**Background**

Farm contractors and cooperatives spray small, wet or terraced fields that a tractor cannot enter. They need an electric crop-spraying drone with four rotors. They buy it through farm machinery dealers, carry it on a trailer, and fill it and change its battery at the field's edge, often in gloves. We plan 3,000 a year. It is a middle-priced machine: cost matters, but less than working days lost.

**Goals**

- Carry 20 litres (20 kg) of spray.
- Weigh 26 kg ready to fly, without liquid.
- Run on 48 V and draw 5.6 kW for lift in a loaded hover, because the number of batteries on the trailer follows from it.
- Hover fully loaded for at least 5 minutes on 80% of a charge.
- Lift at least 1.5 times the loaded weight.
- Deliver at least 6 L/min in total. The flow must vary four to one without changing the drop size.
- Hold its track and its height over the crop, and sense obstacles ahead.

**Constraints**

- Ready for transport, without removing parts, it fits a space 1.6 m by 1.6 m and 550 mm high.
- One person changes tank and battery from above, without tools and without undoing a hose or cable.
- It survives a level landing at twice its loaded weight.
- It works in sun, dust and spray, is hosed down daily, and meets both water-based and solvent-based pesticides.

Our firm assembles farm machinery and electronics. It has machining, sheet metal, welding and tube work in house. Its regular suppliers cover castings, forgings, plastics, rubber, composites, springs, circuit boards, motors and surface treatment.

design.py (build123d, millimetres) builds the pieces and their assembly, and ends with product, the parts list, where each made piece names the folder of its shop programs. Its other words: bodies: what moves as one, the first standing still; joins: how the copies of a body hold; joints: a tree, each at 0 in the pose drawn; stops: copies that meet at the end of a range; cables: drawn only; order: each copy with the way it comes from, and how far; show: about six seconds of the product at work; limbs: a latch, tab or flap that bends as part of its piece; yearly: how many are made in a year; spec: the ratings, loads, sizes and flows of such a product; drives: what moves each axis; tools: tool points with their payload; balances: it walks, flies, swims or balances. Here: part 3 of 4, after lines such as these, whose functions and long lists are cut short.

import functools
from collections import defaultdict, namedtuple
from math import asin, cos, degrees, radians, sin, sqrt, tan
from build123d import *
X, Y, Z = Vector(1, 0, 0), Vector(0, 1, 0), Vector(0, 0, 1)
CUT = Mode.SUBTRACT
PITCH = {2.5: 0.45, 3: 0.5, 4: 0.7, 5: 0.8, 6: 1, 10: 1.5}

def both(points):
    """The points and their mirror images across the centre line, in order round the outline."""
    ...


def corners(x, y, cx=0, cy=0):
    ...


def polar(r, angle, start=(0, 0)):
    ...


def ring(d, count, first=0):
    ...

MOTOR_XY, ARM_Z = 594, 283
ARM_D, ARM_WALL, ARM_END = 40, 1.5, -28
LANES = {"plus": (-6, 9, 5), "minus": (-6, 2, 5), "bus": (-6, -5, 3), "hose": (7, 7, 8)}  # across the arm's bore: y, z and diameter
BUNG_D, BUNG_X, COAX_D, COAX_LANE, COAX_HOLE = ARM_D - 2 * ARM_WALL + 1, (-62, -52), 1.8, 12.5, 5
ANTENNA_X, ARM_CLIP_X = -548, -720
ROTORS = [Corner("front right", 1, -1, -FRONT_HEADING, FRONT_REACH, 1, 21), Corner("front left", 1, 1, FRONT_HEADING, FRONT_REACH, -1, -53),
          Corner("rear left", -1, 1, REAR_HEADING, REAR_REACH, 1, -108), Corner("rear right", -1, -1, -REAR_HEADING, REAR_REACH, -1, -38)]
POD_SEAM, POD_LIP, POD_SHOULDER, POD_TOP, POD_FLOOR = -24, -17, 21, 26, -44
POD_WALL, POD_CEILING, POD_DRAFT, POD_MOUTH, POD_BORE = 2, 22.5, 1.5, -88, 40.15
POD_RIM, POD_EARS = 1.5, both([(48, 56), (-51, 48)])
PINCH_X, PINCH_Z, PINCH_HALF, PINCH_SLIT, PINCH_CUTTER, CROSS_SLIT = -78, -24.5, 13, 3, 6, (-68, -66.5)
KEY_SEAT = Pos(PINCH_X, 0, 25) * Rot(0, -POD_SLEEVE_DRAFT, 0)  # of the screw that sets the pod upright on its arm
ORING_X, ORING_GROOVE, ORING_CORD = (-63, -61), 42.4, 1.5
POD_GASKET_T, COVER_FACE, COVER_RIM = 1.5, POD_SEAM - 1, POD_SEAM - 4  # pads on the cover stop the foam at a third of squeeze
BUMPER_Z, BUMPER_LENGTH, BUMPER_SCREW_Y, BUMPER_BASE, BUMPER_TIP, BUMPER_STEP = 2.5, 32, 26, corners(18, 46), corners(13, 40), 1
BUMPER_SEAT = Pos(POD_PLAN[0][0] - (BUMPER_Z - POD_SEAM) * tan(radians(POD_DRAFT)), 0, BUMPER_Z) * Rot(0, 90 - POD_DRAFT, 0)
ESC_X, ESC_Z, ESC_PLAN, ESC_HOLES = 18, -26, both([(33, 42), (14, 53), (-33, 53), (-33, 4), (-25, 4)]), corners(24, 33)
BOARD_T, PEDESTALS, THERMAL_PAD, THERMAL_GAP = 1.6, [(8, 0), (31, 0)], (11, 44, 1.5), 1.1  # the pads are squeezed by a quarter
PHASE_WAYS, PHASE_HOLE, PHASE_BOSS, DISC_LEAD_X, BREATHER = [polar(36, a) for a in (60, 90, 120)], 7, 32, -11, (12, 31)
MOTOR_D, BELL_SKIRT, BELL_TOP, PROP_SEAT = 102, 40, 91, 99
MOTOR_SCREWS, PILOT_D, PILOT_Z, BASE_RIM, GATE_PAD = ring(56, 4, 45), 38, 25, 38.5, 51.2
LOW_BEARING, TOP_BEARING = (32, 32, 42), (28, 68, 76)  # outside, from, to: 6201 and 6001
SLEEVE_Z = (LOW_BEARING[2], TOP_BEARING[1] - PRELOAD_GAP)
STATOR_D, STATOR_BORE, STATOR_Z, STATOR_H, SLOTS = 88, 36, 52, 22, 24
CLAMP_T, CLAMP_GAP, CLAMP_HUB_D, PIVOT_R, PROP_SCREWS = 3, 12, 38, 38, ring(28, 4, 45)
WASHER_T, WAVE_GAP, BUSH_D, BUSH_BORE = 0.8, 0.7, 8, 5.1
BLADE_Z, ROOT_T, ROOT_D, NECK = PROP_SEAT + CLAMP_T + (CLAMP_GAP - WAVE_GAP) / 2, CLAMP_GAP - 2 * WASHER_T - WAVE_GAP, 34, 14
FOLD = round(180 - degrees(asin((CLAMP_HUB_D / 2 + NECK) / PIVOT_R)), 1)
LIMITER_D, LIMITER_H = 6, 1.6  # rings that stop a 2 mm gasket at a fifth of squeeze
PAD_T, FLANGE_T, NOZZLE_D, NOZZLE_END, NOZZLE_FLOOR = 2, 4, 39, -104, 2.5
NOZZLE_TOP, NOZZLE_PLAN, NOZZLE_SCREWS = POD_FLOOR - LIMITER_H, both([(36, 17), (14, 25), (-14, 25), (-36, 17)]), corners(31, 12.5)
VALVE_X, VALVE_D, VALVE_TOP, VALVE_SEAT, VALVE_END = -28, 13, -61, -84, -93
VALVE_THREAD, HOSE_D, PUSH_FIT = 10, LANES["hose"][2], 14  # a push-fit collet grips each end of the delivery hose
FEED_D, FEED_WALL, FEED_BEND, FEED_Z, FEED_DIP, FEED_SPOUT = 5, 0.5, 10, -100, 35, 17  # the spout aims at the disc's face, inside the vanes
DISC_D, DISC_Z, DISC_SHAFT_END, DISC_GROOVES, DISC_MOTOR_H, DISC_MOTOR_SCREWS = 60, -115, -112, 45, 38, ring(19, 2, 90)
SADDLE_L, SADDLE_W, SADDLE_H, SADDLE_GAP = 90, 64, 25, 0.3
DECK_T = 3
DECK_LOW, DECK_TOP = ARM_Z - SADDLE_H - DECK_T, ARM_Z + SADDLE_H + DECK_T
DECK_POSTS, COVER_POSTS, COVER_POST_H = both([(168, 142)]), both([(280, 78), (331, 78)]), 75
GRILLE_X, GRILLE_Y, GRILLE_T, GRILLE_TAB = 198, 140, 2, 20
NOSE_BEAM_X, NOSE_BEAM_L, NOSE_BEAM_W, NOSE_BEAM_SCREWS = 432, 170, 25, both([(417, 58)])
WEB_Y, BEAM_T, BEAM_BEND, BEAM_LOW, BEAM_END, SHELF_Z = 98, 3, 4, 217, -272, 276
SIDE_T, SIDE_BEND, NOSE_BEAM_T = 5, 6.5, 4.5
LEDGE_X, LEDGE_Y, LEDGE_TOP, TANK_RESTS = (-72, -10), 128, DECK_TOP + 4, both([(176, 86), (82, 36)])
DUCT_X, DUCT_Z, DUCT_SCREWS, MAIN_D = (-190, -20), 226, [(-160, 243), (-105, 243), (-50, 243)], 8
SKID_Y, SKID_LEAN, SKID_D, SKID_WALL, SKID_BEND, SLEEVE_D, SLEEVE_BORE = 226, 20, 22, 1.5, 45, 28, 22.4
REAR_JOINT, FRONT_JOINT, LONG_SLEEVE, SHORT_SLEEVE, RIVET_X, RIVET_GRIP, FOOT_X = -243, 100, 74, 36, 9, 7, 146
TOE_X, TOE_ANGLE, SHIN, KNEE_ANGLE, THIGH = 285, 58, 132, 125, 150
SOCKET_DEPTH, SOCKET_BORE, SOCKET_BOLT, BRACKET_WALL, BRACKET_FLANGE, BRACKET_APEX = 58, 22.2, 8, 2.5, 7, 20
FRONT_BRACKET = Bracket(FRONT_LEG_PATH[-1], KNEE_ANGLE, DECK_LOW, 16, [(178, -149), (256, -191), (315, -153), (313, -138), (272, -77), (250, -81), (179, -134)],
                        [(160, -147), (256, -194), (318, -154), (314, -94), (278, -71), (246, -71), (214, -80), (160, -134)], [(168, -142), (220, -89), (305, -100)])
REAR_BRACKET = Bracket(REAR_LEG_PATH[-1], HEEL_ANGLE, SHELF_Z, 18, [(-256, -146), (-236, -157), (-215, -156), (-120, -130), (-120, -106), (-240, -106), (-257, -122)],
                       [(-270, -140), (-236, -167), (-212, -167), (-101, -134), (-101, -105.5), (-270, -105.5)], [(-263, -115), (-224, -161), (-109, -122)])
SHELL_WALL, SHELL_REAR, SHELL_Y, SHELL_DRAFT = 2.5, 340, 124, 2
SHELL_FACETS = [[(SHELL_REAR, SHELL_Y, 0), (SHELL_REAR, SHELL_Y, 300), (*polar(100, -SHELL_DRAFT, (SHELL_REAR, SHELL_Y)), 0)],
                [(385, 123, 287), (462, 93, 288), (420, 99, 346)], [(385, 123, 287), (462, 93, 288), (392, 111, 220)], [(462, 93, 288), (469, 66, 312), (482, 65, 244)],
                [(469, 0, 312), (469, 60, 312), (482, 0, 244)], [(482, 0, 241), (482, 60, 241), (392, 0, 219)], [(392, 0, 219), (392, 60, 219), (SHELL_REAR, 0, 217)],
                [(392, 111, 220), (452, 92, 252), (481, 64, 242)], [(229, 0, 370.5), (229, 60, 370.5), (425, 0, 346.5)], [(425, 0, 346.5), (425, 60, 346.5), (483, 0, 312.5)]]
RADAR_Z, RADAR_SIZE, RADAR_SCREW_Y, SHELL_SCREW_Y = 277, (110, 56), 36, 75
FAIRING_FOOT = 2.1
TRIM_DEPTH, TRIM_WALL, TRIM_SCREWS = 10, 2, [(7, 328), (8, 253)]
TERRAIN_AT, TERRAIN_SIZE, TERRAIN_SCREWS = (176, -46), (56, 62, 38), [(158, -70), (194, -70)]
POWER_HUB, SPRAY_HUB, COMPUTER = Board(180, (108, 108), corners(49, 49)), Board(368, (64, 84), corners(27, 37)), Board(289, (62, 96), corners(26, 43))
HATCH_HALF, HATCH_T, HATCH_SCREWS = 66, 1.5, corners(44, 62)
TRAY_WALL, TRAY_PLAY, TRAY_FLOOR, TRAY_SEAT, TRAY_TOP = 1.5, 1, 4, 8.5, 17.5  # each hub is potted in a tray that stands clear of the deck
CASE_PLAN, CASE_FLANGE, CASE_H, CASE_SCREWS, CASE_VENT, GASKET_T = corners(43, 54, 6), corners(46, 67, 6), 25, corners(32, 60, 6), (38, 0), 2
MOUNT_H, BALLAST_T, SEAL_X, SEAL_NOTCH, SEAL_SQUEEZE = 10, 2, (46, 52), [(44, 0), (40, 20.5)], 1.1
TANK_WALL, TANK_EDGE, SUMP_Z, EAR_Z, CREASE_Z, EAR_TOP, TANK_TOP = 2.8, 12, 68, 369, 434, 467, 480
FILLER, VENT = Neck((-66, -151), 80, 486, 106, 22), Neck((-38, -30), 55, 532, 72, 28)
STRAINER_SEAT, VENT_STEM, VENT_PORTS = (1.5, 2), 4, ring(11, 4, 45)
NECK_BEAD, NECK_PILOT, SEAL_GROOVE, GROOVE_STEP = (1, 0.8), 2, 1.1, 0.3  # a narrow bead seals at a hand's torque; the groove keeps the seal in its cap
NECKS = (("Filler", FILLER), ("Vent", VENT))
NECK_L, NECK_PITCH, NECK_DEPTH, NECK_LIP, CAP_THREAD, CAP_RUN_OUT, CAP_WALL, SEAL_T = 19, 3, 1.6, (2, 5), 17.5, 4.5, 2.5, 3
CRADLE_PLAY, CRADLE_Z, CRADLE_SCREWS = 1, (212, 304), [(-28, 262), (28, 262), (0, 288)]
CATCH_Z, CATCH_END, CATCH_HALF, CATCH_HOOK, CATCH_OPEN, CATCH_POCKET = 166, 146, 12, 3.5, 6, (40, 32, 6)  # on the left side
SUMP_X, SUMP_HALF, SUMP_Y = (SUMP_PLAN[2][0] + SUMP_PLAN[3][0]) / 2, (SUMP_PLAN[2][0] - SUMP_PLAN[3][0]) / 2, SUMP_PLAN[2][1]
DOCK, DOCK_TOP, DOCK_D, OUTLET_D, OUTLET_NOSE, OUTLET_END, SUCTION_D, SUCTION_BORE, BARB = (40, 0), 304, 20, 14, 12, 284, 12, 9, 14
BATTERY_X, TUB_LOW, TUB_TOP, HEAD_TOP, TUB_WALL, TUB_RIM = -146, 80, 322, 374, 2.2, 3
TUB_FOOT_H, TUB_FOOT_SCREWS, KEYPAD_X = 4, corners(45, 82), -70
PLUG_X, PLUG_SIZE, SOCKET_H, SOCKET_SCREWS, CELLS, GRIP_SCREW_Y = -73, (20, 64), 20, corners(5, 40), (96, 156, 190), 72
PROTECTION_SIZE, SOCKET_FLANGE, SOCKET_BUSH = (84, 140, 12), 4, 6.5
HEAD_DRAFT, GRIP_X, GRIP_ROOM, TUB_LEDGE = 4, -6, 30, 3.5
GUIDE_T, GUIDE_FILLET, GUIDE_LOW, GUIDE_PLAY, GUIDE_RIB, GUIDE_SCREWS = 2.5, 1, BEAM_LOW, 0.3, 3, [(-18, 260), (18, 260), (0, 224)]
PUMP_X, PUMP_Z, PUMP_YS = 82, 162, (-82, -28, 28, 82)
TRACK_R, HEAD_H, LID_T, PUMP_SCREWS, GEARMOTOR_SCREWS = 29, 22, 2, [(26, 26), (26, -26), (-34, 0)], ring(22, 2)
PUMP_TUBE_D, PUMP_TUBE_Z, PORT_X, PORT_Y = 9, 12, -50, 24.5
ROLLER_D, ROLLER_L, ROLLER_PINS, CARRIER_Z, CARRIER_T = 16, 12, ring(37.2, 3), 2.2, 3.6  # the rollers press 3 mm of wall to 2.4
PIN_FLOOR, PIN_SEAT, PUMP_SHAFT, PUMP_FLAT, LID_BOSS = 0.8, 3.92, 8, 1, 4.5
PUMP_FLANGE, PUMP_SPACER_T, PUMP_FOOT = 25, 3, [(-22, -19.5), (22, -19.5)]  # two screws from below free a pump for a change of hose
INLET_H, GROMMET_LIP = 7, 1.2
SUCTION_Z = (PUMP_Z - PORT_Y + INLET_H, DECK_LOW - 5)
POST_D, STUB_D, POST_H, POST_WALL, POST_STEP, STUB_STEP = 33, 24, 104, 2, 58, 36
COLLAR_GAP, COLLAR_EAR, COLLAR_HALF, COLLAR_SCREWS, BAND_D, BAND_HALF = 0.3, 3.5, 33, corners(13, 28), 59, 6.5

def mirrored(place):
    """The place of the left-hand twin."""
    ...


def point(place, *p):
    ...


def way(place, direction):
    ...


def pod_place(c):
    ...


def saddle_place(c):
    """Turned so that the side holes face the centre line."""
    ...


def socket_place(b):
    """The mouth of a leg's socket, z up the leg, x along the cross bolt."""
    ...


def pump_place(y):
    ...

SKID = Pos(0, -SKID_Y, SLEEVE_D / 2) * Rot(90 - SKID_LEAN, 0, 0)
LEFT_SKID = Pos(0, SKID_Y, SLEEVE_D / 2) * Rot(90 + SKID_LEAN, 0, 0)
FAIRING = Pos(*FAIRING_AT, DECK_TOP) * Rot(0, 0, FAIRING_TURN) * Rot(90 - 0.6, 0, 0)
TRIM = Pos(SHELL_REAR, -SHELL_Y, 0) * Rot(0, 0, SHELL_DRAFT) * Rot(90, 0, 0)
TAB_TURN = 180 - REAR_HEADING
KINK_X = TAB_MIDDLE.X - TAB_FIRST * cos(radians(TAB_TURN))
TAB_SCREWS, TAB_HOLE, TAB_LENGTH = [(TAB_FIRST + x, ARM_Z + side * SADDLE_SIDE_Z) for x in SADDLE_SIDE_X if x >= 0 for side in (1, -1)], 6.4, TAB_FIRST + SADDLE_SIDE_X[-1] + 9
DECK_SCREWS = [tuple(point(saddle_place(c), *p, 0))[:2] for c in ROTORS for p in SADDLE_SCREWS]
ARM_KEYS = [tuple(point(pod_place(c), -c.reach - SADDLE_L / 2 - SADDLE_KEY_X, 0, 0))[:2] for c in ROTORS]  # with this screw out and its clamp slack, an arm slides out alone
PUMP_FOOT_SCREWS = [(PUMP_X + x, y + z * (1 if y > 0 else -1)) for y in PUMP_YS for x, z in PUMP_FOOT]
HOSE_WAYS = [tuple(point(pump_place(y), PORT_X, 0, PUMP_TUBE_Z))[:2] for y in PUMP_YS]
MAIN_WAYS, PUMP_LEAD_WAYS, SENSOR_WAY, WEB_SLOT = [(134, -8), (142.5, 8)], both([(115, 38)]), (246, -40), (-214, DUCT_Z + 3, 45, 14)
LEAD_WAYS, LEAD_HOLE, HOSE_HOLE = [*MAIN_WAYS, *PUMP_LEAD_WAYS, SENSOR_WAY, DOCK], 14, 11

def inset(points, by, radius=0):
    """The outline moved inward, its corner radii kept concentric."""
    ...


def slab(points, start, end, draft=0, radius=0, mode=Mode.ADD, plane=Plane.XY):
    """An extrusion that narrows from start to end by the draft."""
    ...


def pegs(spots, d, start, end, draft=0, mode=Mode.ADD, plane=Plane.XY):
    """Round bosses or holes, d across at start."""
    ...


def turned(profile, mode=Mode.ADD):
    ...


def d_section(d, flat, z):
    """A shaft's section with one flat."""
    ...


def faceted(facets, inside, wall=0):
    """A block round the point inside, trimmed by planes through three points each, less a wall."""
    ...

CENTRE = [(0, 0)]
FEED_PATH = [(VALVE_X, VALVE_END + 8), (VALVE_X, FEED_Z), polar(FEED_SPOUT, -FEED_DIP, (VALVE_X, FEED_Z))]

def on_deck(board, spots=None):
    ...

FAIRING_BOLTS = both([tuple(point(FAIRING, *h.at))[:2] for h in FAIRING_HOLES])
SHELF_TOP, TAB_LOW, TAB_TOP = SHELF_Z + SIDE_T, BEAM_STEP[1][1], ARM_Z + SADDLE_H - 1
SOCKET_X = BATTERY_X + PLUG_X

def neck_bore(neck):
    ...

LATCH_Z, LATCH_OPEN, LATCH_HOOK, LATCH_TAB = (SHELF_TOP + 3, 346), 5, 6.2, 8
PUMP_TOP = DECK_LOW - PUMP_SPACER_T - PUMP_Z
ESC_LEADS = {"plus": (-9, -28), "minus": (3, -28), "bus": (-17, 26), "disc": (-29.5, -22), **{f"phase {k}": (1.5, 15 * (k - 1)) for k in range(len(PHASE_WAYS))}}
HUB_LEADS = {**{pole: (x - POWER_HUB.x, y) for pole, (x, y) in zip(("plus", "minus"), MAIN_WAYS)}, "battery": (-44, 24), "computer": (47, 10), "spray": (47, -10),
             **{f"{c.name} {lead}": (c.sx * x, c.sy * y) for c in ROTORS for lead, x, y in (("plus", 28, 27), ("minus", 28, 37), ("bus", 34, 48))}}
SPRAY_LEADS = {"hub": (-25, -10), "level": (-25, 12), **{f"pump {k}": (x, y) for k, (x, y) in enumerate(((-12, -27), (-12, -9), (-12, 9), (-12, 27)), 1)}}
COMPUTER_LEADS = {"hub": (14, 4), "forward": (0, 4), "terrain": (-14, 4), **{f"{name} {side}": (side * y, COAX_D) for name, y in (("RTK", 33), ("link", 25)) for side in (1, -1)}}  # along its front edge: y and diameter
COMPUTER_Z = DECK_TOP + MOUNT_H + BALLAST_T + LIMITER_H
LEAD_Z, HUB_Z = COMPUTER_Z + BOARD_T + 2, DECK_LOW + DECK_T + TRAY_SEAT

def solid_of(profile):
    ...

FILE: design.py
def make_screw(kind, d, length):
    head, high = {"cap": (1.5 * d + 1, d), "button": (1.9 * d, 0.55 * d), "pan": (1.9 * d, 0.8 * d)}[kind]
    crown = {"cap": [(head / 2, 0.9 * high), (0.45 * head, high)], "button": [(head / 2, 0.15 * high), (0.42 * head, 0.6 * high), (0.22 * head, high)], "pan": [(head / 2, 0.6 * high), (0.33 * head, high)]}[kind]
    tip = [(0.1 * d, -length), (d / 2, 0.8 * d - length)] if kind == "pan" else [(0.38 * d, -length), (d / 2, 0.12 * d - length)]
    with BuildPart() as screw:
        turned([(0, -length), *tip, (d / 2, 0), (head / 2, 0), *crown, (0, high)])
        slab(ring((0.9 if kind == "cap" else 0.7) * d, 4 if kind == "pan" else 6), 0.4 * high, high, mode=CUT)
    return screw.part


def make_locknut(d):
    flats, high, top = {3: (5.5, 2.4, 4), 4: (7, 3.2, 5), 5: (8, 4.7, 6.2)}[d]
    with BuildPart() as nut:
        slab(ring(flats / cos(radians(30)), 6), 0, high)
        pegs(CENTRE, 0.93 * flats, high, top, 15)
        pegs(CENTRE, d, 0, top, mode=CUT)
    return nut.part


def make_spacer(d, length, stud=0):
    with BuildPart() as spacer:
        slab(ring((d + 3) / cos(radians(30)), 6), 0, length)
        pegs(CENTRE, d, length - 12, length, mode=CUT)
        pegs(CENTRE, d, 0, -stud or 12, mode=Mode.ADD if stud else CUT)
    return spacer.part


def make_dowel(length):
    return solid_of([(0, 0), (1.6, 0), (2, 0.4), (2, length - 0.4), (1.6, length), (0, length)])


def make_gel_mount():
    return solid_of([(0, -5), (1.5, -5), (1.5, 0), (4.5, 0), (4.5, MOUNT_H), (1.5, MOUNT_H), (1.5, MOUNT_H - 6), (0, MOUNT_H - 6)])


def make_rivet():
    return solid_of([(0, 2.4), (2.2, 1.8), (3.5, 0), (2, 0), (2, -RIVET_GRIP), (2.7, -RIVET_GRIP), (3, -RIVET_GRIP - 0.5), (2.4, -RIVET_GRIP - 1.8), (0, -RIVET_GRIP - 2.4)])


def make_disc_motor():
    with BuildPart() as case:
        turned([(2.55, -2), (5, -2), (5, 0), (14, 0), (14, DISC_MOTOR_H), (0, DISC_MOTOR_H), (0, 32), (6.3, 32), (6.3, 6), (2.55, 6)])
        pegs(DISC_MOTOR_SCREWS, 3, 0, 5, mode=CUT)
    return case.part


def make_disc_spindle():
    end = DISC_SHAFT_END - NOZZLE_END - NOZZLE_FLOOR
    with BuildPart() as rotor:
        turned([(1.25, end), (2.5, end), (2.5, 6.05), (6, 6.05), (6, 31.95), (0, 31.95), (0, end + 7), (1.25, end + 7)])
        slab(corners(1, 3, 3), end, end + 6, mode=CUT)
    return rotor.part


def make_drip_valve():
    r, grip, stub, hose, stop = VALVE_D / 2, FEED_D / 2 - 0.04, VALVE_THREAD / 2, HOSE_D / 2, VALVE_TOP - PUSH_FIT
    return solid_of([(grip, VALVE_END), (stub, VALVE_END), (stub, VALVE_SEAT), (r, VALVE_SEAT), (r, VALVE_TOP - 3), (r - 1, VALVE_TOP - 3), (r - 1, VALVE_TOP), (hose, VALVE_TOP), (hose, stop),
                     (2, stop), (2, FEED_PATH[0][1]), (grip, FEED_PATH[0][1])])


def make_arm_ring():
    with BuildPart() as seal:
        Torus((ARM_D + ORING_CORD) / 2, ORING_CORD / 2)
    return seal.part


def make_arm_plug():
    """Both halves, mated."""
    leads = [LANES[lead] for lead in ("plus", "minus", "bus")]
    with BuildPart() as plug:
        slab(corners(5, 11, *leads[1][:2]), 0, 44, radius=3, plane=Plane.YZ)
        slab(corners(5, 4, -14, leads[1][1]), 24, 44, plane=Plane.YZ)  # adhesive foot of the arm's half
        pegs(CENTRE, ARM_D - 2 * ARM_WALL - 0.06, 0, 44, mode=Mode.INTERSECT, plane=Plane.YZ)
        pegs([(-COAX_LANE, 0)], COAX_D + 0.4, 0, 44, mode=CUT, plane=Plane.YZ)
        for y, z, d in leads:
            pegs([(y, z)], d, 0, 44, mode=CUT, plane=Plane.YZ)
    return plug.part


def make_gearmotor():
    with BuildPart() as case:
        slab(corners(16, 23, 0, 8), -BEAM_T - 22, -BEAM_T, radius=3)
        pegs([(0, -BEAM_T - 12.1)], 23.8, -31, -84, plane=Plane.XZ)
        pegs(CENTRE, PUMP_SHAFT + 0.1, -BEAM_T - 15, 0, mode=CUT)
        pegs(GEARMOTOR_SCREWS, 3, -BEAM_T - 7, 0, mode=CUT)
    return case.part


def make_gearmotor_shaft():
    with BuildPart() as shaft:
        pegs(CENTRE, PUMP_SHAFT, -BEAM_T - 14.95, CARRIER_Z)
        extrude(d_section(PUMP_SHAFT, PUMP_FLAT, CARRIER_Z), HEAD_H - CARRIER_Z - 0.5)
    return shaft.part


def make_pump_tube():
    with BuildPart() as hose:
        with BuildLine() as line:
            Line((PORT_X + 7, PORT_Y), (0, PORT_Y))
            ThreePointArc((0, PORT_Y), (PORT_Y, 0), (0, -PORT_Y))
            Line((0, -PORT_Y), (PORT_X + 7, -PORT_Y))
        with BuildSketch(Plane((PORT_X + 7, PORT_Y), Z, X)):
            Circle(PUMP_TUBE_D / 2)
            Circle(3, mode=CUT)
        sweep(path=line.wire())
    return hose.part


def make_hose_elbow():
    with BuildPart() as elbow:
        Box(12, 12, 12)
        pegs(CENTRE, 6, 0, 17, plane=Plane.YZ)
        pegs(CENTRE, 11.8, 0, 6 + PUSH_FIT)
        pegs(CENTRE, 4.6, -3, 17, mode=CUT, plane=Plane.YZ)
        pegs(CENTRE, 4.4, -3, 6, mode=CUT)
        pegs(CENTRE, HOSE_D, 6, 6 + PUSH_FIT, mode=CUT)
    return elbow.part


def make_manifold():
    ports, half, inlet = [(y, 0) for _, y in HOSE_WAYS], HOSE_WAYS[-1][1] + 8, DOCK[0] - PUMP_X - PORT_X
    with BuildPart() as manifold:
        pegs(CENTRE, 13, -half, half, plane=Plane.XZ)
        pegs(ports, 6, 0, 17, plane=Plane.YZ)
        pegs([(inlet, 0)], SUCTION_D + 2, -INLET_H, INLET_H)
        pegs([(inlet, 0)], SUCTION_BORE, 0, INLET_H + BARB)
        pegs(CENTRE, 9, 2 - half, half - 2, mode=CUT, plane=Plane.XZ)
        pegs(ports, 4.6, 0, 17, mode=CUT, plane=Plane.YZ)
        pegs(CENTRE, 6.6, 0, inlet, mode=CUT, plane=Plane.YZ)
        pegs([(inlet, 0)], 7, -4, INLET_H + BARB, mode=CUT)
    return manifold.part


def make_outlet_valve():
    """The tank's half of the dry-break coupling. Its poppet and seal are not drawn"""
    r, nose, floor = OUTLET_D / 2, OUTLET_NOSE / 2, LEDGE_TOP + TANK_WALL + 0.3
    return solid_of([(3.5, OUTLET_END), (nose - 1.5, OUTLET_END), (nose, OUTLET_END + 3), (nose, LEDGE_TOP - 3), (r + 3, LEDGE_TOP - 3), (r + 3, LEDGE_TOP), (r, LEDGE_TOP),
                     (r, floor), (r + 0.5, floor), (r - 0.5, LEDGE_TOP + 10), (3.5, LEDGE_TOP + 10)])


def make_tank_dock():
    """The frame's half, with a funnel. It floats in a grommet, and its barb hangs under the deck."""
    r, nose, barb, shank, seat, under = DOCK_D / 2, OUTLET_NOSE / 2 + 0.05, SUCTION_BORE / 2, LEAD_HOLE / 2 - 1, DECK_LOW + DECK_T + GROMMET_LIP, DECK_LOW - GROMMET_LIP
    return solid_of([(3.5, SUCTION_Z[1] - BARB), (barb, SUCTION_Z[1] - BARB), (barb, SUCTION_Z[1]), (shank, SUCTION_Z[1]), (shank + 0.5, under), (shank, under), (shank, seat), (r, seat), (r, DOCK_TOP),
                     (r - 1, DOCK_TOP), (nose, DOCK_TOP - 5), (nose, OUTLET_END - 1.5), (3.5, OUTLET_END - 1.5)])


def make_level_sensor():
    """Clipped round the dock, it senses through the wall when the tank runs dry."""
    with BuildPart() as sensor:
        slab(corners(16, 12, 4), 0, 16, radius=5)
        pegs(CENTRE, DOCK_D, 0, 16, mode=CUT)
    return sensor.part


def make_strainer():
    r, (wide, deep) = neck_bore(FILLER) / 2 - 0.4, STRAINER_SEAT
    return solid_of([(0, -70), (r - 8, -70), (r, -deep), (r + wide, -deep), (r + wide, -NECK_BEAD[1]), (r - 1, -NECK_BEAD[1]), (r - 9, -69), (0, -69)])


def make_vent_valve():
    """Its umbrella lets air in by the cap's ports, and the slit in its stem lets air out; liquid stays in."""
    r = VENT_STEM / 2
    return solid_of([(0, -2), (9, -0.5), (9, 0), (r, 0), (r, CAP_WALL), (r + 0.6, CAP_WALL), (r - 0.5, CAP_WALL + 2), (0, CAP_WALL + 2)])


def block(size, radius=0, holes=(), d=4):
    with BuildPart() as piece:
        slab(corners(size[0] / 2, size[1] / 2), 0, size[2], radius=radius)
        if holes:
            pegs(holes, d, 0, 8, mode=CUT)
    return piece.part


def make_cell_stack():
    with BuildPart() as cells:
        slab(corners(CELLS[0] / 2 - 3, CELLS[1] / 2 - 1), 0, CELLS[2])
        with BuildSketch():
            with GridLocations(0, CELLS[1] / 13, 1, 13):
                Rectangle(CELLS[0], CELLS[1] / 13 - 1)
        extrude(amount=CELLS[2] - 8)
    return cells.part


BLADE_CONTACTS = [corners(5, 1.5, 0, y) for y in (-22, -12, 12, 22)]


def make_battery_plug():
    high = TUB_TOP - TUB_RIM - SHELF_TOP - BEAM_T - SOCKET_H
    with BuildPart() as plug:
        slab(corners(PLUG_SIZE[0] / 2, PLUG_SIZE[1] / 2), 1.5, high, radius=3)
        slab(corners(PLUG_SIZE[0] / 2 - 2.1, PLUG_SIZE[1] / 2 - 2.1), high, high + TUB_RIM, radius=2)
        for contact in BLADE_CONTACTS:
            slab(contact, -9, 2)
            slab(contact, -9, -12, 18)
    return plug.part


def make_battery_socket():
    """It floats on four rubber bushes, so the guides and not the contacts carry the pack."""
    with BuildPart() as socket:
        slab(corners(PLUG_SIZE[0] / 2, PLUG_SIZE[1] / 2), GROMMET_LIP, SOCKET_H, radius=3)
        slab(corners(PLUG_SIZE[0] / 2, SOCKET_SCREWS[0][1] + 6), GROMMET_LIP, GROMMET_LIP + SOCKET_FLANGE, radius=4)
        pegs(SOCKET_SCREWS, SOCKET_BUSH, 0, GROMMET_LIP + SOCKET_FLANGE, mode=CUT)
        for contact in BLADE_CONTACTS:
            slab(inset(contact, -0.05), SOCKET_H - 14, SOCKET_H, mode=CUT)
            slab(inset(contact, -1.8), SOCKET_H, SOCKET_H - 3.5, 30, mode=CUT)
    return socket.part


def make_battery_keypad():
    with BuildPart() as keypad:
        slab(corners(10, 34), 0, 1, radius=4)
        pegs([(0, -22)], 13, 1, 4, 20)
    return keypad.part

def make_forward_radar():
    with BuildPart() as radar:
        slab(corners(RADAR_SIZE[0] / 2, RADAR_SIZE[1] / 2, 0, RADAR_Z), NOSE_BEAM_X, 490, radius=4, plane=Plane.YZ)
        add(faceted([SHELL_FACETS[4]], (400, 0, ARM_Z)), mode=Mode.INTERSECT)
        pegs([(s * RADAR_SCREW_Y, ARM_Z) for s in (1, -1)], 4, NOSE_BEAM_X, NOSE_BEAM_X + 9, mode=CUT, plane=Plane.YZ)
    return radar.part


def make_grommet(hole, bore, wall, length=0):
    """Round, or long for a slot."""
    with BuildPart() as grommet:
        for d, start, end, mode in ((hole + 2, -GROMMET_LIP, 0, Mode.ADD), (hole, 0, wall, Mode.ADD), (hole + 2, wall, wall + GROMMET_LIP, Mode.ADD), (bore, -GROMMET_LIP, wall + GROMMET_LIP, CUT)):
            with BuildSketch(Plane.XY.offset(start)):
                SlotCenterToCenter(length - hole, d) if length else Circle(d / 2)
            extrude(amount=end - start, mode=mode)
    return grommet.part


def make_phase_grommet():
    """Pushed in from the pod; it is squeezed in its hole and round its lead."""
    r = PHASE_HOLE / 2 + 0.2
    return solid_of([(1.8, -GROMMET_LIP), (r + 1, -GROMMET_LIP), (r + 1, 0), (r, 0), (r, 9), (r - 0.8, 10.5), (1.8, 10.5)])


def make_arm_clip():
    with BuildPart() as clip:
        pegs(CENTRE, ARM_D + 5, -9, 9, plane=Plane.YZ)
        slab(corners(6, 5), ARM_D / 2, ARM_D / 2 + 11, radius=2)
        pegs(CENTRE, ARM_D, -9, 9, mode=CUT, plane=Plane.YZ)
        slab(corners(10, 0.5), 0, ARM_D, mode=CUT)
    return clip.part


# Where each copy stands, what holds it, and the order of assembly. With thread lock, M3 is tightened to 0.6, M4 to 1.2, M5 to 2.8 and M6 to 10 N m

PLACES, BODIES = defaultdict(list), defaultdict(list, frame=[])
JOINS, JOINTS, STOPS, LIMBS, DRIVES, CABLES = [], [], [], [], [], []
HOME, FLIP = Location(), Rot(180, 0, 0)
SIDES = (("right", -1, lambda place: place), ("left", 1, mirrored))


def fit(piece, places, come=Z, travel=40, body="frame"):
    """Places copies of a piece, and gives the step that brings them in; come is in the first copy's own axes."""
    places, names = places if isinstance(places, list) else [places], []
    for place in places:
        PLACES[piece].append(place)
        names.append(last(piece))
    BODIES[body] += names
    return {"put": names, "from": list(way(places[0], come)), "travel": travel}


def last(piece, back=0):
    return f"{piece}-{len(PLACES[piece]) - back}"


def down(piece, place, spots, z, body="frame", travel=60):
    return fit(piece, [place * Pos(*p[:2], z) for p in spots], Z, travel, body)


def up(piece, place, spots, z, body="frame", travel=16):
    return fit(piece, [place * Pos(*p[:2], z) * FLIP for p in spots], Z, travel, body)


def joined(step, other, how):
    JOINS.extend([name, other, how] for name in step["put"])
    return step


def together(first, second):
    return {**first, "put": first["put"] + second["put"]}


def group(name, steps, come=Z, travel=80):
    return [{"group": name, "steps": [{"put": steps[0]["put"]}, *steps[1:]]}, {"put": ["@" + name], "from": list(come), "travel": travel}]


def hinge(name, on, place, axis=Z, **more):
    JOINTS.append({"name": name, "type": "hinge", "on": on, "moves": name, "at": list(place.position), "axis": list(way(place, axis)), **more})


def lift_motor(c):
    pod, rotor = pod_place(c), f"{c.name} rotor"
    spun = pod * Rot(0, 0, c.blades - c.heading)
    bell = [fit("Motor bell", spun, body=rotor), joined(fit("Motor shaft", spun, Z, 80, rotor), last("Motor bell"), "press"), joined(fit("Magnet ring", spun, -Z, 45, rotor), last("Motor bell"), "glue")]

    def bearing(name, z):
        return together(joined(fit(f"{name} bearing outer", pod * Pos(0, 0, z), -Z, 60), last("Motor base"), "press"), fit(f"{name} bearing inner", pod * Pos(0, 0, z), body=rotor))

    steps = [fit("Motor base", pod), bearing("Top", TOP_BEARING[1]), fit("Bearing spring", pod * Pos(0, 0, SLEEVE_Z[1]), -Z, 60, rotor), fit("Bearing sleeve", pod, -Z, 50, rotor), bearing("Low", LOW_BEARING[1]),
             joined(fit("Stator", pod), last("Motor base"), "glue"),
             *group(f"{c.name} bell", bell), joined(fit("Circlip", pod * Pos(0, 0, LOW_BEARING[1] - 1.05), -Z, 12, rotor), last("Motor shaft"), "snap"), fit("Bearing cap", pod, -Z, 12)]
    hinge(rotor, "frame", pod * Pos(0, 0, STATOR_Z), Z * c.hand)
    DRIVES.append({"joint": rotor, "by": [last("Stator"), last("Magnet ring")], "rated": 6, "peak": 10, "speed": 3000 * 6})
    return group(f"{c.name} motor", steps, Z, 20)


def propeller(c):
    rotor, blade = f"{c.name} rotor", "Blade CCW" if c.hand > 0 else "Blade CW"
    spun, floor = pod_place(c) * Rot(0, 0, c.blades - c.heading), PROP_SEAT + CLAMP_T
    top, pivots = floor + CLAMP_GAP + CLAMP_T, ring(2 * PIVOT_R, 2)
    steps = [fit("Clamp plate", spun * Pos(0, 0, PROP_SEAT), body=rotor), down("Clamp hub", spun, CENTRE, floor, rotor), down("Pivot bush", spun, pivots, floor, rotor)]
    for k in (1, 2):
        name, root = f"{c.name} blade {k}", spun * Rot(0, 0, 180 * (k - 1)) * Pos(PIVOT_R, 0, BLADE_Z)
        steps += [down("Blade washer", root, CENTRE, -ROOT_T / 2 - WASHER_T, rotor), fit(blade, root, body=name), down("Blade washer", root, CENTRE, ROOT_T / 2, rotor),
                  down("Blade spring", root, CENTRE, ROOT_T / 2 + WASHER_T, rotor)]
        hinge(name, rotor, root, range=[-FOLD, FOLD], holds_by=[last("Blade washer"), last(blade)])
        STOPS.extend({"joint": name, "at": end, "between": [last(blade), last("Clamp hub")]} for end in (-FOLD, FOLD))
    steps += [down("Clamp plate", spun, CENTRE, top - CLAMP_T, rotor), down("Button M5x25", spun, pivots, top, rotor), up("Locknut M5", spun, pivots, PROP_SEAT, rotor)]
    return [*group(f"{c.name} propeller", steps, Z, 40), down("Button M4x25", spun, PROP_SCREWS, top, rotor)]


def atomizer(c):
    pod, disc = pod_place(c), f"{c.name} disc"
    seat = pod * Pos(0, 0, NOZZLE_END + NOZZLE_FLOOR)
    steps = [fit("Atomizer body", pod), together(fit("Disc motor", seat, Z, 75), fit("Disc spindle", seat, body=disc)), up("Button M3x6", pod, DISC_MOTOR_SCREWS, NOZZLE_END),
             {"put": fit("Drip valve", pod * Pos(VALVE_X, 0, 0))["put"], "path": [list(Z * (VALVE_SEAT - VALVE_END + 0.5)), list(way(pod, -X) * 30)]},
             joined(fit("Feed pipe", pod * Plane.XZ.location, -Y, 15), last("Drip valve"), "press"),
             fit("Spray disc", pod, -Z, 15, disc), up("Button M2.5x8", pod, CENTRE, DISC_Z, disc)]
    hinge(disc, "frame", seat, -Z)
    DRIVES.append({"joint": disc, "by": [last("Disc motor"), last("Disc spindle")], "rated": 0.046, "peak": 0.09, "speed": 16000 * 6})
    return [fit("Atomizer pad", pod * Pos(0, 0, NOZZLE_TOP), -Z), up("Limiter", pod, NOZZLE_SCREWS, POD_FLOOR),
            *group(f"{c.name} atomizer", steps, -Z, 20), up("Cap M3x12", pod, NOZZLE_SCREWS, NOZZLE_TOP - FLANGE_T, travel=90)]


def antennas(c):
    at, aerial = pod_place(c) * Pos(ANTENNA_X, 0, 0), Pos(0, 0, POST_H - POST_WALL) * FLIP
    steps = [joined(fit("Coax grommet", at * Rot(turn, 0, 0), Z, 10), last("Rear arm"), "press") for turn in (90, -90)]
    for name, inside, place in (("Antenna post", "RTK antenna", at), ("Antenna stub", "Link antenna", at * FLIP)):
        steps += group(f"{c.name} {inside}", [joined(fit(name, place), last("Rear arm"), "clamp"), joined(fit(inside, place * aerial, Z, 110), last(name), "glue")], way(place, Z), 30)
    return [*steps, down("Cap M3x12", at, COLLAR_SCREWS, COLLAR_EAR, travel=16), up("Locknut M3", at, COLLAR_SCREWS, -COLLAR_EAR),
            joined(fit("Arm clip", pod_place(c) * Pos(ARM_CLIP_X, 0, 0), -X, 180), last("Rear arm"), "clamp")]


def arm_unit(c):
    """The cover is built up and plugged in beside the pod, on slack leads. It then slides up the hose, whose end goes into the valve outside."""
    pod, board, name = pod_place(c), pod_place(c) * Pos(ESC_X, 0, ESC_Z), "Front arm" if c.sx > 0 else "Rear arm"
    across = pod * Plane.YZ.location
    steps = [fit(name, pod), joined(down("Arm bung", across, CENTRE, BUNG_X[0], travel=40), last(name), "press"), joined(fit("Arm plug", pod * Pos(-c.reach - SADDLE_L + 2, 0, 0), -X, 60), last(name), "glue"),
             *group(f"{c.name} pod", [joined(fit("Pod housing", pod), last(name), "clamp"), fit("Arm ring", across * Pos(0, 0, sum(ORING_X) / 2), -Z)], way(pod, X), 70),
             fit("Button M4x8", pod * KEY_SEAT), down("Cap M5x25", pod * Plane.XZ.location, [(PINCH_X, PINCH_Z)], PINCH_HALF),
             *lift_motor(c), up("Sealing washer", pod, MOTOR_SCREWS, POD_CEILING, travel=60), up("Cap M4x12", pod, MOTOR_SCREWS, POD_CEILING - 1, travel=60),
             joined(fit("Phase grommet", [pod * Pos(*p, POD_CEILING) for p in PHASE_WAYS], -Z, 60), last("Motor base"), "press"),
             fit("Bumper", pod * BUMPER_SEAT), down("Button M3x8", pod * BUMPER_SEAT, both([(0, BUMPER_SCREW_Y)]), 2.5)]
    cover = [fit("Pod cover", pod), *atomizer(c), joined(down("Breather", pod, [BREATHER], POD_FLOOR + POD_WALL), last("Pod cover"), "glue"),
             joined(down("Thermal pad", pod, PEDESTALS, ESC_Z - THERMAL_GAP), last("Pod cover"), "glue"), fit("Speed controller", board), down("Button M3x6", board, ESC_HOLES, BOARD_T),
             down("Pod gasket", pod, CENTRE, COVER_FACE)]
    steps += [*group(f"{c.name} controller", cover, -Z, 40), up("Button M3x10", pod, POD_EARS, COVER_RIM), *(antennas(c) if c.sx < 0 else [])]
    return group(f"{c.name} arm", steps, way(pod, X), SADDLE_L + 20)


def roller(name, at, body):
    return group(name, [fit("Pump roller", at, body=body), joined(fit("Roller bush", at, body=body), last("Pump roller"), "press")], way(at, Z), 30)


def pump(k, y):
    name, at = f"pump {k}", pump_place(y)
    upright, cage = at * Rot(0, 0, 180 * (y > 0)), HEAD_H - CARRIER_Z - 1.5
    carrier = [down("Roller carrier", at, CENTRE, CARRIER_Z, name), pins := joined(down("Roller pin", at, ROLLER_PINS, CARRIER_Z + PIN_FLOOR, name), last("Roller carrier"), "press"),
               *[step for n, pin in enumerate(ROLLER_PINS, 1) for step in roller(f"{name} roller {n}", at * Pos(*pin, PUMP_TUBE_Z - ROLLER_L / 2), name)],
               fit("Roller carrier", at * Pos(0, 0, 2 * PUMP_TUBE_Z - CARRIER_Z) * FLIP, -Z, body=name)]
    joined(pins, last("Roller carrier"), "press")
    steps = [fit("Pump bracket", upright), together(fit("Pump gearmotor", upright, -Z), fit("Gearmotor shaft", at, body=name)), down("Button M3x8", at, GEARMOTOR_SCREWS, 0), fit("Pump head", at),
             down("Pump tube", at, CENTRE, PUMP_TUBE_Z), *group(f"{name} rotor", carrier, way(at, Z), cage + 10), down("Pump lid", at, CENTRE, HEAD_H), down("Button M3x30", at, PUMP_SCREWS, HEAD_H + LID_BOSS),
             joined(fit("Hose clamp", [at * Pos(PORT_X + 7.5, port, PUMP_TUBE_Z) for port in (PORT_Y, -PORT_Y)], -X, 10), last("Pump tube"), "clamp"),  # they also stop the tube creeping
             joined(fit("Hose elbow", Pos(*HOSE_WAYS[k - 1], PUMP_Z + PORT_Y), -X, 15), last("Pump tube"), "press")]
    hinge(name, "frame", at * Pos(0, 0, -BEAM_T), -Z if y > 0 else Z)
    DRIVES.append({"joint": name, "by": [last("Pump gearmotor"), last("Gearmotor shaft")], "rated": 0.45, "peak": 1, "speed": 560 * 6})  # about 3.4 ml a turn
    unit, fitting = group(name + " unit", steps)
    clear = [way(at, Z) * 60] if abs(y) == PUMP_YS[-1] else [X * 13, Z * -110]
    return [fit("Pump spacer", Pos(point(upright, 0, PUMP_TOP, PUMP_FOOT[0][1])), -Z), unit, {"put": fitting["put"], "path": [list(move) for move in (X * 11, Z * -30, *clear)]}]  # forward off the manifold's barb, then down and out


def skid(name, side, flip):
    plane, rear, front = SKID if side < 0 else LEFT_SKID, flip(socket_place(REAR_BRACKET)), flip(socket_place(FRONT_BRACKET))
    foot = plane * (Pos(FOOT_X, 0, 0) if side < 0 else Pos(*polar(44, TOE_ANGLE, (TOE_X, 0))) * Rot(0, 0, TOE_ANGLE))

    def cross_bolt(socket):
        across, r = socket * Pos(0, 0, SOCKET_BOLT) * Rot(0, 90, 0), SLEEVE_D / 2
        return [down("Button M4x35", across, CENTRE, r, travel=40), up("Locknut M4", across, CENTRE, -r, travel=9)]

    def splice(x, sleeve, first, second):
        """Spigot and sleeve are bonded to both tubes with epoxy."""
        steps = [joined(fit(piece, plane * Pos(x, 0, 0), -X, 90), last(first), "glue") for piece in ("Skid splice", sleeve)]
        closing = fit(second, plane, -X, 50)
        return [*[joined(step, last(second), "glue") for step in steps], closing]

    steps = [fit("Front leg", plane), {"put": joined(fit("Skid foot", foot), last("Front leg"), "press")["put"], "along": last("Front leg")},
             *splice(FRONT_JOINT, "Short sleeve", "Front leg", "Runner"), *splice(REAR_JOINT, "Long sleeve", "Runner", "Rear leg"),
             *[down("Rivet", face, [(x + dx, 0) for x in (REAR_JOINT, FRONT_JOINT) for dx in (RIVET_X, -RIVET_X)], SLEEVE_D / 2) for face in (plane, plane * FLIP)],
             fit(f"Rear bracket {name}", rear, Z, 70), *cross_bolt(rear)]
    return [*group(f"{name} skid", steps, way(front, -Z), 70), *cross_bolt(front), down("Button M5x12", HOME, [(REAR_BRACKET.screws[2][0], -side * REAR_BRACKET.screws[2][1])], SHELF_TOP)]


def web_face(side):
    return Plane((0, side * (WEB_Y + SIDE_T), 0), X, Y * side).location


def cable_duct(side):
    """It goes up behind the leg's bracket, over the leads."""
    duct = fit("Cable duct", Pos(sum(DUCT_X) / 2, side * (WEB_Y + SIDE_T), DUCT_Z) * Rot(0, 0, 90 - 90 * side))
    return [{"put": duct["put"], "path": [list(Y * side * 0.7), list(Z * -40)]}, down("Button M4x6", web_face(side), [(x, -side * z) for x, z in DUCT_SCREWS], 2, travel=10)]


def side_beam(name, side, flip):
    inner = Plane((BATTERY_X, side * WEB_Y, 0), X * side, Y * -side).location
    tab = flip(Plane((KINK_X, -WEB_Y - SIDE_T, 0), (*polar(1, TAB_TURN), 0), (*polar(1, TAB_TURN + 90), 0)).location)
    cradle = Pos(SUMP_X - BATTERY_X, 0, 0) * inner
    steps = [fit(f"Side beam {name}", HOME), fit("Battery guide", inner), down("Button M4x8", inner, GUIDE_SCREWS, GUIDE_T), fit("Tank guide" if side < 0 else "Tank catch", cradle), down("Button M4x8", cradle, CRADLE_SCREWS, GUIDE_T),
             down("Slot grommet", web_face(side), [(WEB_SLOT[0], -side * WEB_SLOT[1])], -SIDE_T, travel=10)]
    return [*group(f"{name} beam", steps, way(tab, Z), 10), down("Cap M6x14", tab, [(x, side * z) for x, z in TAB_SCREWS], SIDE_T, travel=16)]  # they hold 200 N m by friction


def upper_deck():
    under = DECK_TOP - DECK_T
    steps = [fit("Upper deck", Pos(0, 0, under)), down("Cover post", HOME, COVER_POSTS, DECK_TOP), up("Button M4x10", HOME, COVER_POSTS, under),
             joined(fit("Tank rest", [Pos(*p, DECK_TOP) * FLIP for p in TANK_RESTS], -Z), last("Upper deck"), "glue")]
    return [*group("upper deck", steps, Z, 30), down("Button M4x10", HOME, ARM_KEYS, DECK_TOP), down("Button M5x40", HOME, DECK_SCREWS, DECK_TOP),
            down("Button M5x10", HOME, DECK_POSTS, DECK_TOP, travel=12), down("Button M4x8", HOME, NOSE_BEAM_SCREWS, DECK_TOP)]


def hub(name, board):
    """Its leads are soldered in before the tray is poured full, so nothing live is open to the spray."""
    at = Pos(board.x, 0, DECK_LOW + DECK_T)
    steps = [fit(f"{name} tray", at), down(f"{name} hub", at, CENTRE, TRAY_SEAT), {"put": joined(fit(f"{name} potting", at), f"{name} tray-1", "glue")["put"], "in_place": "poured"}]
    JOINS.append([f"{name} hub-1", f"{name} potting-1", "glue"])
    return [*group(f"{name.lower()} module", steps), up("Tapping 2.9x9.5", HOME, on_deck(board), DECK_LOW)]


def computer():
    at, case = Pos(COMPUTER.x, 0, DECK_TOP), Pos(COMPUTER.x, 0, DECK_TOP + LIMITER_H)
    return [down("Gel mount", at, COMPUTER.holes, 0), down("Ballast plate", at, CENTRE, MOUNT_H), down("Limiter", at, COMPUTER.holes, MOUNT_H + BALLAST_T),
            fit("Flight computer", Pos(COMPUTER.x, 0, COMPUTER_Z)), down("Button M3x10", HOME, on_deck(COMPUTER), COMPUTER_Z + BOARD_T),
            fit("Case gasket", at), down("Limiter", at, CASE_SCREWS, 0), joined(fit("Lead seal", case * Plane.YZ.offset(SEAL_X[0]).location, Y), "Case gasket-1", "glue"),
            fit("Computer case", case), joined(down("Breather", case, [CASE_VENT], CASE_H), "Computer case-1", "glue"), down("Button M3x8", case, CASE_SCREWS, 3)]


def nose():
    shell = [fit("Nose shell", HOME)]
    for name, side, flip in SIDES:
        shell += [fit(f"Cheek trim {name}", flip(TRIM)), up("Tapping 2.9x9.5", flip(TRIM), [(x, -side * y) for x, y in TRIM_SCREWS], -SHELL_WALL)]
    return [*[fit(f"Fairing {name}", flip(FAIRING), Y * -side) for name, side, flip in SIDES], down("Button M3x5", HOME, FAIRING_BOLTS, DECK_TOP + FAIRING_FOOT - 0.1),
            *group("nose shell", shell, X, 180), down("Button M4x8", Plane.YZ.location, [(s * SHELL_SCREW_Y, ARM_Z) for s in (1, -1)], NOSE_BEAM_X + SHELL_WALL),
            fit("Nose cover", HOME, Z, 80), down("Button M4x10", HOME, COVER_POSTS, DECK_TOP + COVER_POST_H + SHELL_WALL)]


def tank():
    steps = [fit("Tank", HOME, body="tank"), joined(fit("Tank handle", HOME, body="tank"), "Tank-1", "weld"),  # hot-plate weld
             joined(fit("Outlet valve", Pos(*DOCK), -Z, body="tank"), "Tank-1", "snap"),
             *[joined(down(f"{name} neck", HOME, [neck.at], neck.top, "tank"), "Tank-1", "weld") for name, neck in NECKS],
             down("Strainer", HOME, [FILLER.at], FILLER.top, "tank", 80)]
    for name, neck in NECKS:
        seat = Pos(*neck.at, neck.top + 0.8 * SEAL_T)
        cap = [fit(f"{name} cap", seat, body="tank"), joined(up(f"{name} seal", seat, CENTRE, 0, "tank", 30), f"{name} cap-1", "snap")]
        if neck is VENT:
            cap.append(joined(fit("Vent valve", seat, -Z, body="tank"), "Vent cap-1", "snap"))
        steps += group(name.lower(), cap, Z, 40)
    JOINTS.append({"name": "tank", "type": "slide", "on": "frame", "moves": "tank", "at": [SUMP_X, 0, ARM_Z], "axis": list(Z), "range": [0, 260], "comes_out": True,
                   "holds_by": "hand", "after": {"tank catch": CATCH_OPEN}})  # the coupling parts and shuts by itself; no hose or lead ties the tank
    STOPS.append({"joint": "tank", "at": 0, "between": ["Tank-1", "Side beam right-1"]})
    LIMBS.append({"name": "tank catch", "of": "Tank catch-1", "box": [[-CATCH_HALF - 1, CATCH_END - 1, -1], [CATCH_HALF + 1, CRADLE_Z[0] - 1, 12]],
                  "at": [SUMP_X, WEB_Y - GUIDE_T / 2, CRADLE_Z[0] - 1], "axis": list(X), "range": [0, CATCH_OPEN]})
    return group("tank", steps, Z, 380)


def battery():
    at, pack, put = Pos(BATTERY_X, 0, 0), TUB_LOW + TUB_WALL, functools.partial(fit, body="battery")
    steps = [put("Battery tub", at), joined(put("Cell stack", at * Pos(0, 0, pack), Z, 260), "Battery tub-1", "glue"),
             joined(put("Battery management", at * Pos(0, 0, pack + CELLS[2]), Z, 60), "Cell stack-1", "glue"), joined(put("Battery plug", Pos(SOCKET_X, 0, SHELF_TOP + BEAM_T + SOCKET_H), -Z, 10), "Battery tub-1", "glue"),
             joined(put("Battery head", at), "Battery tub-1", "weld"),  # ultrasonic weld; its energy director is not drawn
             joined(put("Battery keypad", at * Pos(KEYPAD_X, 0, HEAD_TOP)), "Battery head-1", "glue"),
             put("Battery foot", at, -Z), up("Tapping 2.9x9.5", at, TUB_FOOT_SCREWS, TUB_LOW - 1.6, "battery"),
             put("Battery handle", at), down("Tapping 4.2x13", at, both([(GRIP_X, GRIP_SCREW_Y)]), HEAD_TOP + 3, "battery")]
    JOINTS.append({"name": "battery", "type": "slide", "on": "frame", "moves": "battery", "at": [BATTERY_X, 0, ARM_Z], "axis": list(Z), "range": [0, 280], "comes_out": True,
                   "holds_by": "hand", "after": {f"{name} latch": LATCH_OPEN for name, _, _ in SIDES}})  # the thumbs spread the latches while the fingers lift the handle
    STOPS.append({"joint": "battery", "at": 0, "between": ["Battery tub-1", "Battery guide-1"]})
    for k, (name, side, _) in enumerate(SIDES, 1):
        LIMBS.append({"name": f"{name} latch", "of": f"Battery guide-{k}", "box": [[-14, LATCH_Z[0] + 1, -LATCH_TAB - 1], [14, LATCH_Z[1] + 1, LATCH_HOOK + 1]],
                      "at": [BATTERY_X, side * (WEB_Y - GUIDE_T / 2), LATCH_Z[0] + 1], "axis": [-side, 0, 0], "range": [0, LATCH_OPEN]})
    return group("battery", steps, Z, 300)


def airframe():
    deck = DECK_LOW + DECK_T
    steps = [{"put": fit("Lower deck", Pos(0, 0, DECK_LOW))["put"]}, joined(down("Clinch nut", HOME, PUMP_FOOT_SCREWS, deck), "Lower deck-1", "press"),
             down("Hose grommet", HOME, HOSE_WAYS, DECK_LOW), down("Lead grommet", HOME, LEAD_WAYS, DECK_LOW), fit("Arm saddle", [saddle_place(c) for c in ROTORS]),
             joined(fit("Tank dock", Pos(*DOCK)), last("Lead grommet"), "snap"), joined(down("Level sensor", HOME, [DOCK], deck + 5), "Tank dock-1", "clamp"),
             *hub("Power", POWER_HUB), *hub("Spray", SPRAY_HUB)]
    steps += [up("Button M5x12", HOME, DECK_SCREWS, DECK_LOW), *[fit(f"Front bracket {name}", flip(socket_place(FRONT_BRACKET)), -Z) for name, _, flip in SIDES],
              down("Button M5x10", HOME, both(FRONT_BRACKET.screws[1:]), deck), down("Deck post", HOME, DECK_POSTS, deck)]
    suction = [joined(fit("Suction hose", Pos(*DOCK)), "Tank dock-1", "press"),
               *[joined(fit("Suction clamp", Pos(*DOCK, z), end), "Suction hose-1", "clamp") for z, end in ((SUCTION_Z[0] + 3, -Z), (SUCTION_Z[1] - 9, Z))],
               joined(fit("Manifold", Pos(PUMP_X + PORT_X, 0, PUMP_Z - PORT_Y), -Z, 20), "Suction hose-1", "press")]
    steps += group("suction", suction, -Z, 20)
    for k, y in enumerate(PUMP_YS, 1):
        steps += pump(k, y)
    steps += [up("Cap M3x12", HOME, PUMP_FOOT_SCREWS, DECK_LOW - PUMP_SPACER_T - BEAM_T),
              up("Terrain radar", HOME, [TERRAIN_AT], DECK_LOW), down("Button M4x10", HOME, TERRAIN_SCREWS, deck)]
    JOINS.extend(["Manifold-1", last("Pump tube", k), "press"] for k in range(len(PUMP_YS)))
    front = Plane.YZ.location
    steps += [*group("radar beam", [fit("Nose beam", Pos(NOSE_BEAM_X, 0, ARM_Z)), fit("Forward radar", HOME, X), up("Button M4x10", front, [(s * RADAR_SCREW_Y, ARM_Z) for s in (1, -1)], NOSE_BEAM_X - NOSE_BEAM_T, travel=40)]),
              up("Button M4x8", HOME, NOSE_BEAM_SCREWS, DECK_LOW)]
    for c in ROTORS:
        steps += [*arm_unit(c), fit("Saddle cap", saddle_place(c) * Rot(0, 180, 0), -Z)]
    for side in SIDES:
        steps += side_beam(*side)
    steps += [fit("Frame grille", [Pos(GRILLE_X, s * GRILLE_Y + GRILLE_T / 2, ARM_Z) * Plane.XZ.location for s in (1, -1)], Y), *upper_deck()]
    steps += [fit("Hub hatch", Pos(POWER_HUB.x, 0, DECK_TOP)), down("Button M3x5", HOME, on_deck(POWER_HUB, HATCH_SCREWS), DECK_TOP + HATCH_T)]
    for side in SIDES:
        steps += [*skid(*side), *cable_duct(side[1])]
    socket = Pos(SOCKET_X, 0, SHELF_TOP + BEAM_T)
    steps += [fit("Rear beam", Pos(0, 0, SHELF_TOP)), down("Button M5x16", HOME, both(REAR_BRACKET.screws[:2]), SHELF_TOP + BEAM_T),
              *group("socket", [fit("Battery socket", socket), down("Socket bush", socket, SOCKET_SCREWS, GROMMET_LIP, travel=10)]), down("Button M3x10", socket, SOCKET_SCREWS, SOCKET_FLANGE + 2 * GROMMET_LIP),
              *computer(), *nose(), *tank(), *battery()]
    for c in ROTORS:
        steps += propeller(c)
    return steps


ORDER = airframe()

# Harness

RED_LEAD, BLACK_LEAD, GREY_LEAD, HOSE = "red rubber", "black rubber", "grey rubber", "#d9c9a0 plastic"


def lay(d, finish, *path, body="frame"):
    """A lead along straight runs, with a bend of over three diameters at each corner."""
    path = [Vector(p) for p in path]
    runs = [(b - a).normalized() for a, b in zip(path, path[1:])]
    through = [(path[0], runs[0])]
    for corner, before, after in zip(path[1:], runs, runs[1:]):
        back = 3.1 * d * tan(radians(before.get_angle(after) / 2))
        through += [(corner - before * back, before), (corner + after * back, after)]
    CABLES.append({"d": d, "finish": finish, "through": [[body, list(p), list(run)] for p, run in [*through, (path[-1], runs[-1])]]})


def landing(board, spot, z):
    """From a pad on a hub straight up to the height z."""
    return [(board.x + spot[0], spot[1], HUB_Z + BOARD_T), (board.x + spot[0], spot[1], z)]


def computer_landing(lead, z, ahead=24):
    """From the height z up through the deck's window, and back through the comb into the computer's socket."""
    y, x = COMPUTER_LEADS[lead][0], COMPUTER.x + SEAL_X[1] + ahead
    return [(x, y, z), (x, y, LEAD_Z), (COMPUTER.x + COMPUTER.size[0] / 2 - 3, y, LEAD_Z)]


def arm_harness(c):
    pod, root, top = pod_place(c), -c.reach - SADDLE_L, ESC_Z + BOARD_T
    at = lambda *p: point(pod, *p)
    on_esc = lambda lead, z: [at(ESC_X + ESC_LEADS[lead][0], ESC_LEADS[lead][1], h) for h in (z, top)]
    for lead, finish in (("plus", RED_LEAD), ("minus", BLACK_LEAD), ("bus", GREY_LEAD)):
        y, z, d = LANES[lead]
        lay(d, finish, *landing(POWER_HUB, HUB_LEADS[f"{c.name} {lead}"], ARM_Z + z), at(root - 8, y, z), at(ARM_END + 10, y, z), *on_esc(lead, z))
    for k, (x, y) in enumerate(PHASE_WAYS):  # each crosses the pod, so the cover can be held 35 mm off
        lay(4, BLACK_LEAD, at(x, y, STATOR_Z - 4), at(x, y, 8.5 - 4.5 * k), *on_esc(f"phase {k}", 8.5 - 4.5 * k))
    lay(3.5, GREY_LEAD, at(DISC_LEAD_X, 0, NOZZLE_END + NOZZLE_FLOOR + DISC_MOTOR_H), at(DISC_LEAD_X, 0, -4), *on_esc("disc", -4))
    hose, (y, z, d) = HOSE_WAYS[{(-1, -1): 0, (1, -1): 1, (1, 1): 2, (-1, 1): 3}[c.sx, c.sy]], LANES["hose"]
    lay(d, HOSE, (*hose, PUMP_Z + PORT_Y + 6), (*hose, ARM_Z + z), (118, c.sy * 21, ARM_Z + 5) if c.sx < 0 else (180, c.sy * 11, ARM_Z + 16),
        at(root - 53, y, z), at(ARM_END + 13, y, z), at(VALVE_X, 0, POD_FLOOR + 6), at(VALVE_X, 0, VALVE_TOP - PUSH_FIT))
    if c.sx < 0:
        for name, up_, foot, rise in (("RTK", 1, 47, 22), ("link", -1, 42, -4)):
            round_arm = [at(ANTENNA_X, up_ * y, up_ * z) for y, z in ((4, foot), (4, 25.5), (17, 18.5), (25.5, 8), (25.5, 0), (COAX_LANE, 0))]
            lay(COAX_D, BLACK_LEAD, *round_arm, at(root - 18, up_ * COAX_LANE, 0), (189, c.sy * 58, ARM_Z + rise), *computer_landing(f"{name} {c.sy}", ARM_Z + 18, 14))

def frame_harness():
    socket, web, level = SHELF_TOP + BEAM_T + GROMMET_LIP, WEB_Y + SIDE_T, WEB_SLOT[1]
    for k, (x, y) in enumerate(MAIN_WAYS):  # plus and minus lie side by side in the right duct, so their fields cancel at the compass
        pole, back, duct = 40 * k - 20, SOCKET_X - 8.5 * k, -web - 5.3 - 8.4 * k
        lay(MAIN_D, BLACK_LEAD, (SOCKET_X, pole, socket), (back, pole, level), (back, duct, level), (DUCT_X[1] + 10, duct, level),
            (DUCT_X[1] + 32, duct, DECK_LOW - 8), (PUMP_X + 16, duct, DECK_LOW - 8), (x, duct, DECK_LOW - 19), (x, y, DECK_LOW - 19), (x, y, HUB_Z))
    (way_x, way_y), duct = PUMP_LEAD_WAYS[0], web + 6
    lay(3, GREY_LEAD, (SOCKET_X, 0, socket), (SOCKET_X + 8, 0, level), (SOCKET_X, duct, level), (DUCT_X[1] + 14, duct, level),
        (way_x + 4, duct, DECK_LOW - 28), (way_x + 4, way_y, DECK_LOW - 28), (way_x + 4, way_y, ARM_Z - 3), *landing(POWER_HUB, HUB_LEADS["battery"], ARM_Z - 3)[::-1])
    high = ARM_Z + SADDLE_H - 5
    for k, y in enumerate(PUMP_YS, 1):
        side = 1 if y > 0 else -1
        motor, hole, z = y - side * (BEAM_T + 12), side * (way_y + (2.5 if abs(y) > way_y else -2.5)), PUMP_Z + 76
        lay(3.5, BLACK_LEAD, (PUMP_X + 12, motor, z), (way_x - 1, motor, z), (way_x - 1, hole, z), (way_x - 1, hole, high), *landing(SPRAY_HUB, SPRAY_LEADS[f"pump {k}"], high - 12)[::-1])
    lay(SUCTION_D, HOSE, (*DOCK, LEDGE_TOP + 10), (*DOCK, LEDGE_TOP + 50), (SUMP_X - 4, 0, LEDGE_TOP + 50), (SUMP_X - 4, 0, SUMP_Z + 7), body="tank")  # pick-up from the sump's floor
    lay(3, GREY_LEAD, (DOCK[0] + 20, 0, HUB_Z + 5), (90, 0, HUB_Z + 5), (110, 0, ARM_Z - 4), (300, 0, ARM_Z - 4), *landing(SPRAY_HUB, SPRAY_LEADS["level"], ARM_Z - 4)[::-1])
    lay(5, BLACK_LEAD, *landing(POWER_HUB, HUB_LEADS["spray"], ARM_Z + 1), *landing(SPRAY_HUB, SPRAY_LEADS["hub"], ARM_Z + 1)[::-1])
    lay(4, GREY_LEAD, *landing(POWER_HUB, HUB_LEADS["computer"], ARM_Z + 2), *computer_landing("hub", high - 3))
    lay(4, GREY_LEAD, (NOSE_BEAM_X, 0, ARM_Z), *computer_landing("forward", ARM_Z))
    lay(4, BLACK_LEAD, (TERRAIN_AT[0] + TERRAIN_SIZE[0] / 2, SENSOR_WAY[1], DECK_LOW - 16), (*SENSOR_WAY, DECK_LOW - 16), (*SENSOR_WAY, ARM_Z), *computer_landing("terrain", high - 3))


def battery_harness():
    cells = TUB_LOW + TUB_WALL + CELLS[2]
    module = cells + PROTECTION_SIZE[2]
    for side in (1, -1):
        for x, y in ((-8, 12), (8, 22)):
            lay(5, RED_LEAD if side < 0 else BLACK_LEAD, *[(BATTERY_X + x, side * out, z) for out, z in ((74, cells), (74, module + 18), (40, module + 18), (40, module))], body="battery")
            lay(5, RED_LEAD if side < 0 else BLACK_LEAD, *[(SOCKET_X + ahead, side * y, z) for ahead, z in ((34, module), (34, TUB_TOP + 16), (0, TUB_TOP + 16), (0, TUB_TOP))], body="battery")
    lay(4, GREY_LEAD, *[(BATTERY_X + 28, y, z) for y, z in ((74, cells), (74, module + 14), (46, module + 14), (46, module))], body="battery")  # 14 cell taps and the thermistor
    lay(3, GREY_LEAD, *[(SOCKET_X + ahead, -4, z) for ahead, z in ((36, module), (36, TUB_TOP + 11), (0, TUB_TOP + 11), (0, TUB_TOP))], body="battery")  # CAN to the plug's data pins
    lay(3, GREY_LEAD, *[(BATTERY_X + KEYPAD_X + ahead, 4, z) for ahead, z in ((33, module), (33, TUB_TOP + 11), (0, TUB_TOP + 11), (0, HEAD_TOP))], body="battery")  # power button and charge lamps


battery_harness()
for corner in ROTORS:
    arm_harness(corner)
frame_harness()


def tapped(d, spots, start, end, male=False, pitch=None):
    return [{"male": male, "d": d, "pitch": pitch or PITCH[d], "from": [*p, start], "to": [*p, end]} for p in spots]


SCREWS = {"Button": ("ISO7380 ", ["M2.5x8", "M3x5", "M3x6", "M3x8", "M3x10", "M3x30", "M4x6", "M4x8", "M4x10", "M4x25", "M4x35", "M5x10", "M5x12", "M5x16", "M5x25", "M5x40"]),
          "Cap": ("ISO4762 ", ["M3x12", "M4x12", "M5x25", "M6x14"]), "Tapping": ("TAPPING ", ["2.9x9.5", "4.2x13"]), "Locknut": ("ISO10511 ", ["M3", "M4", "M5"])}
TERRAIN_HOLES = [(x - TERRAIN_AT[0], TERRAIN_AT[1] - y) for x, y in TERRAIN_SCREWS]


def copies(name, piece):
    return [place * piece for place in PLACES[name]]
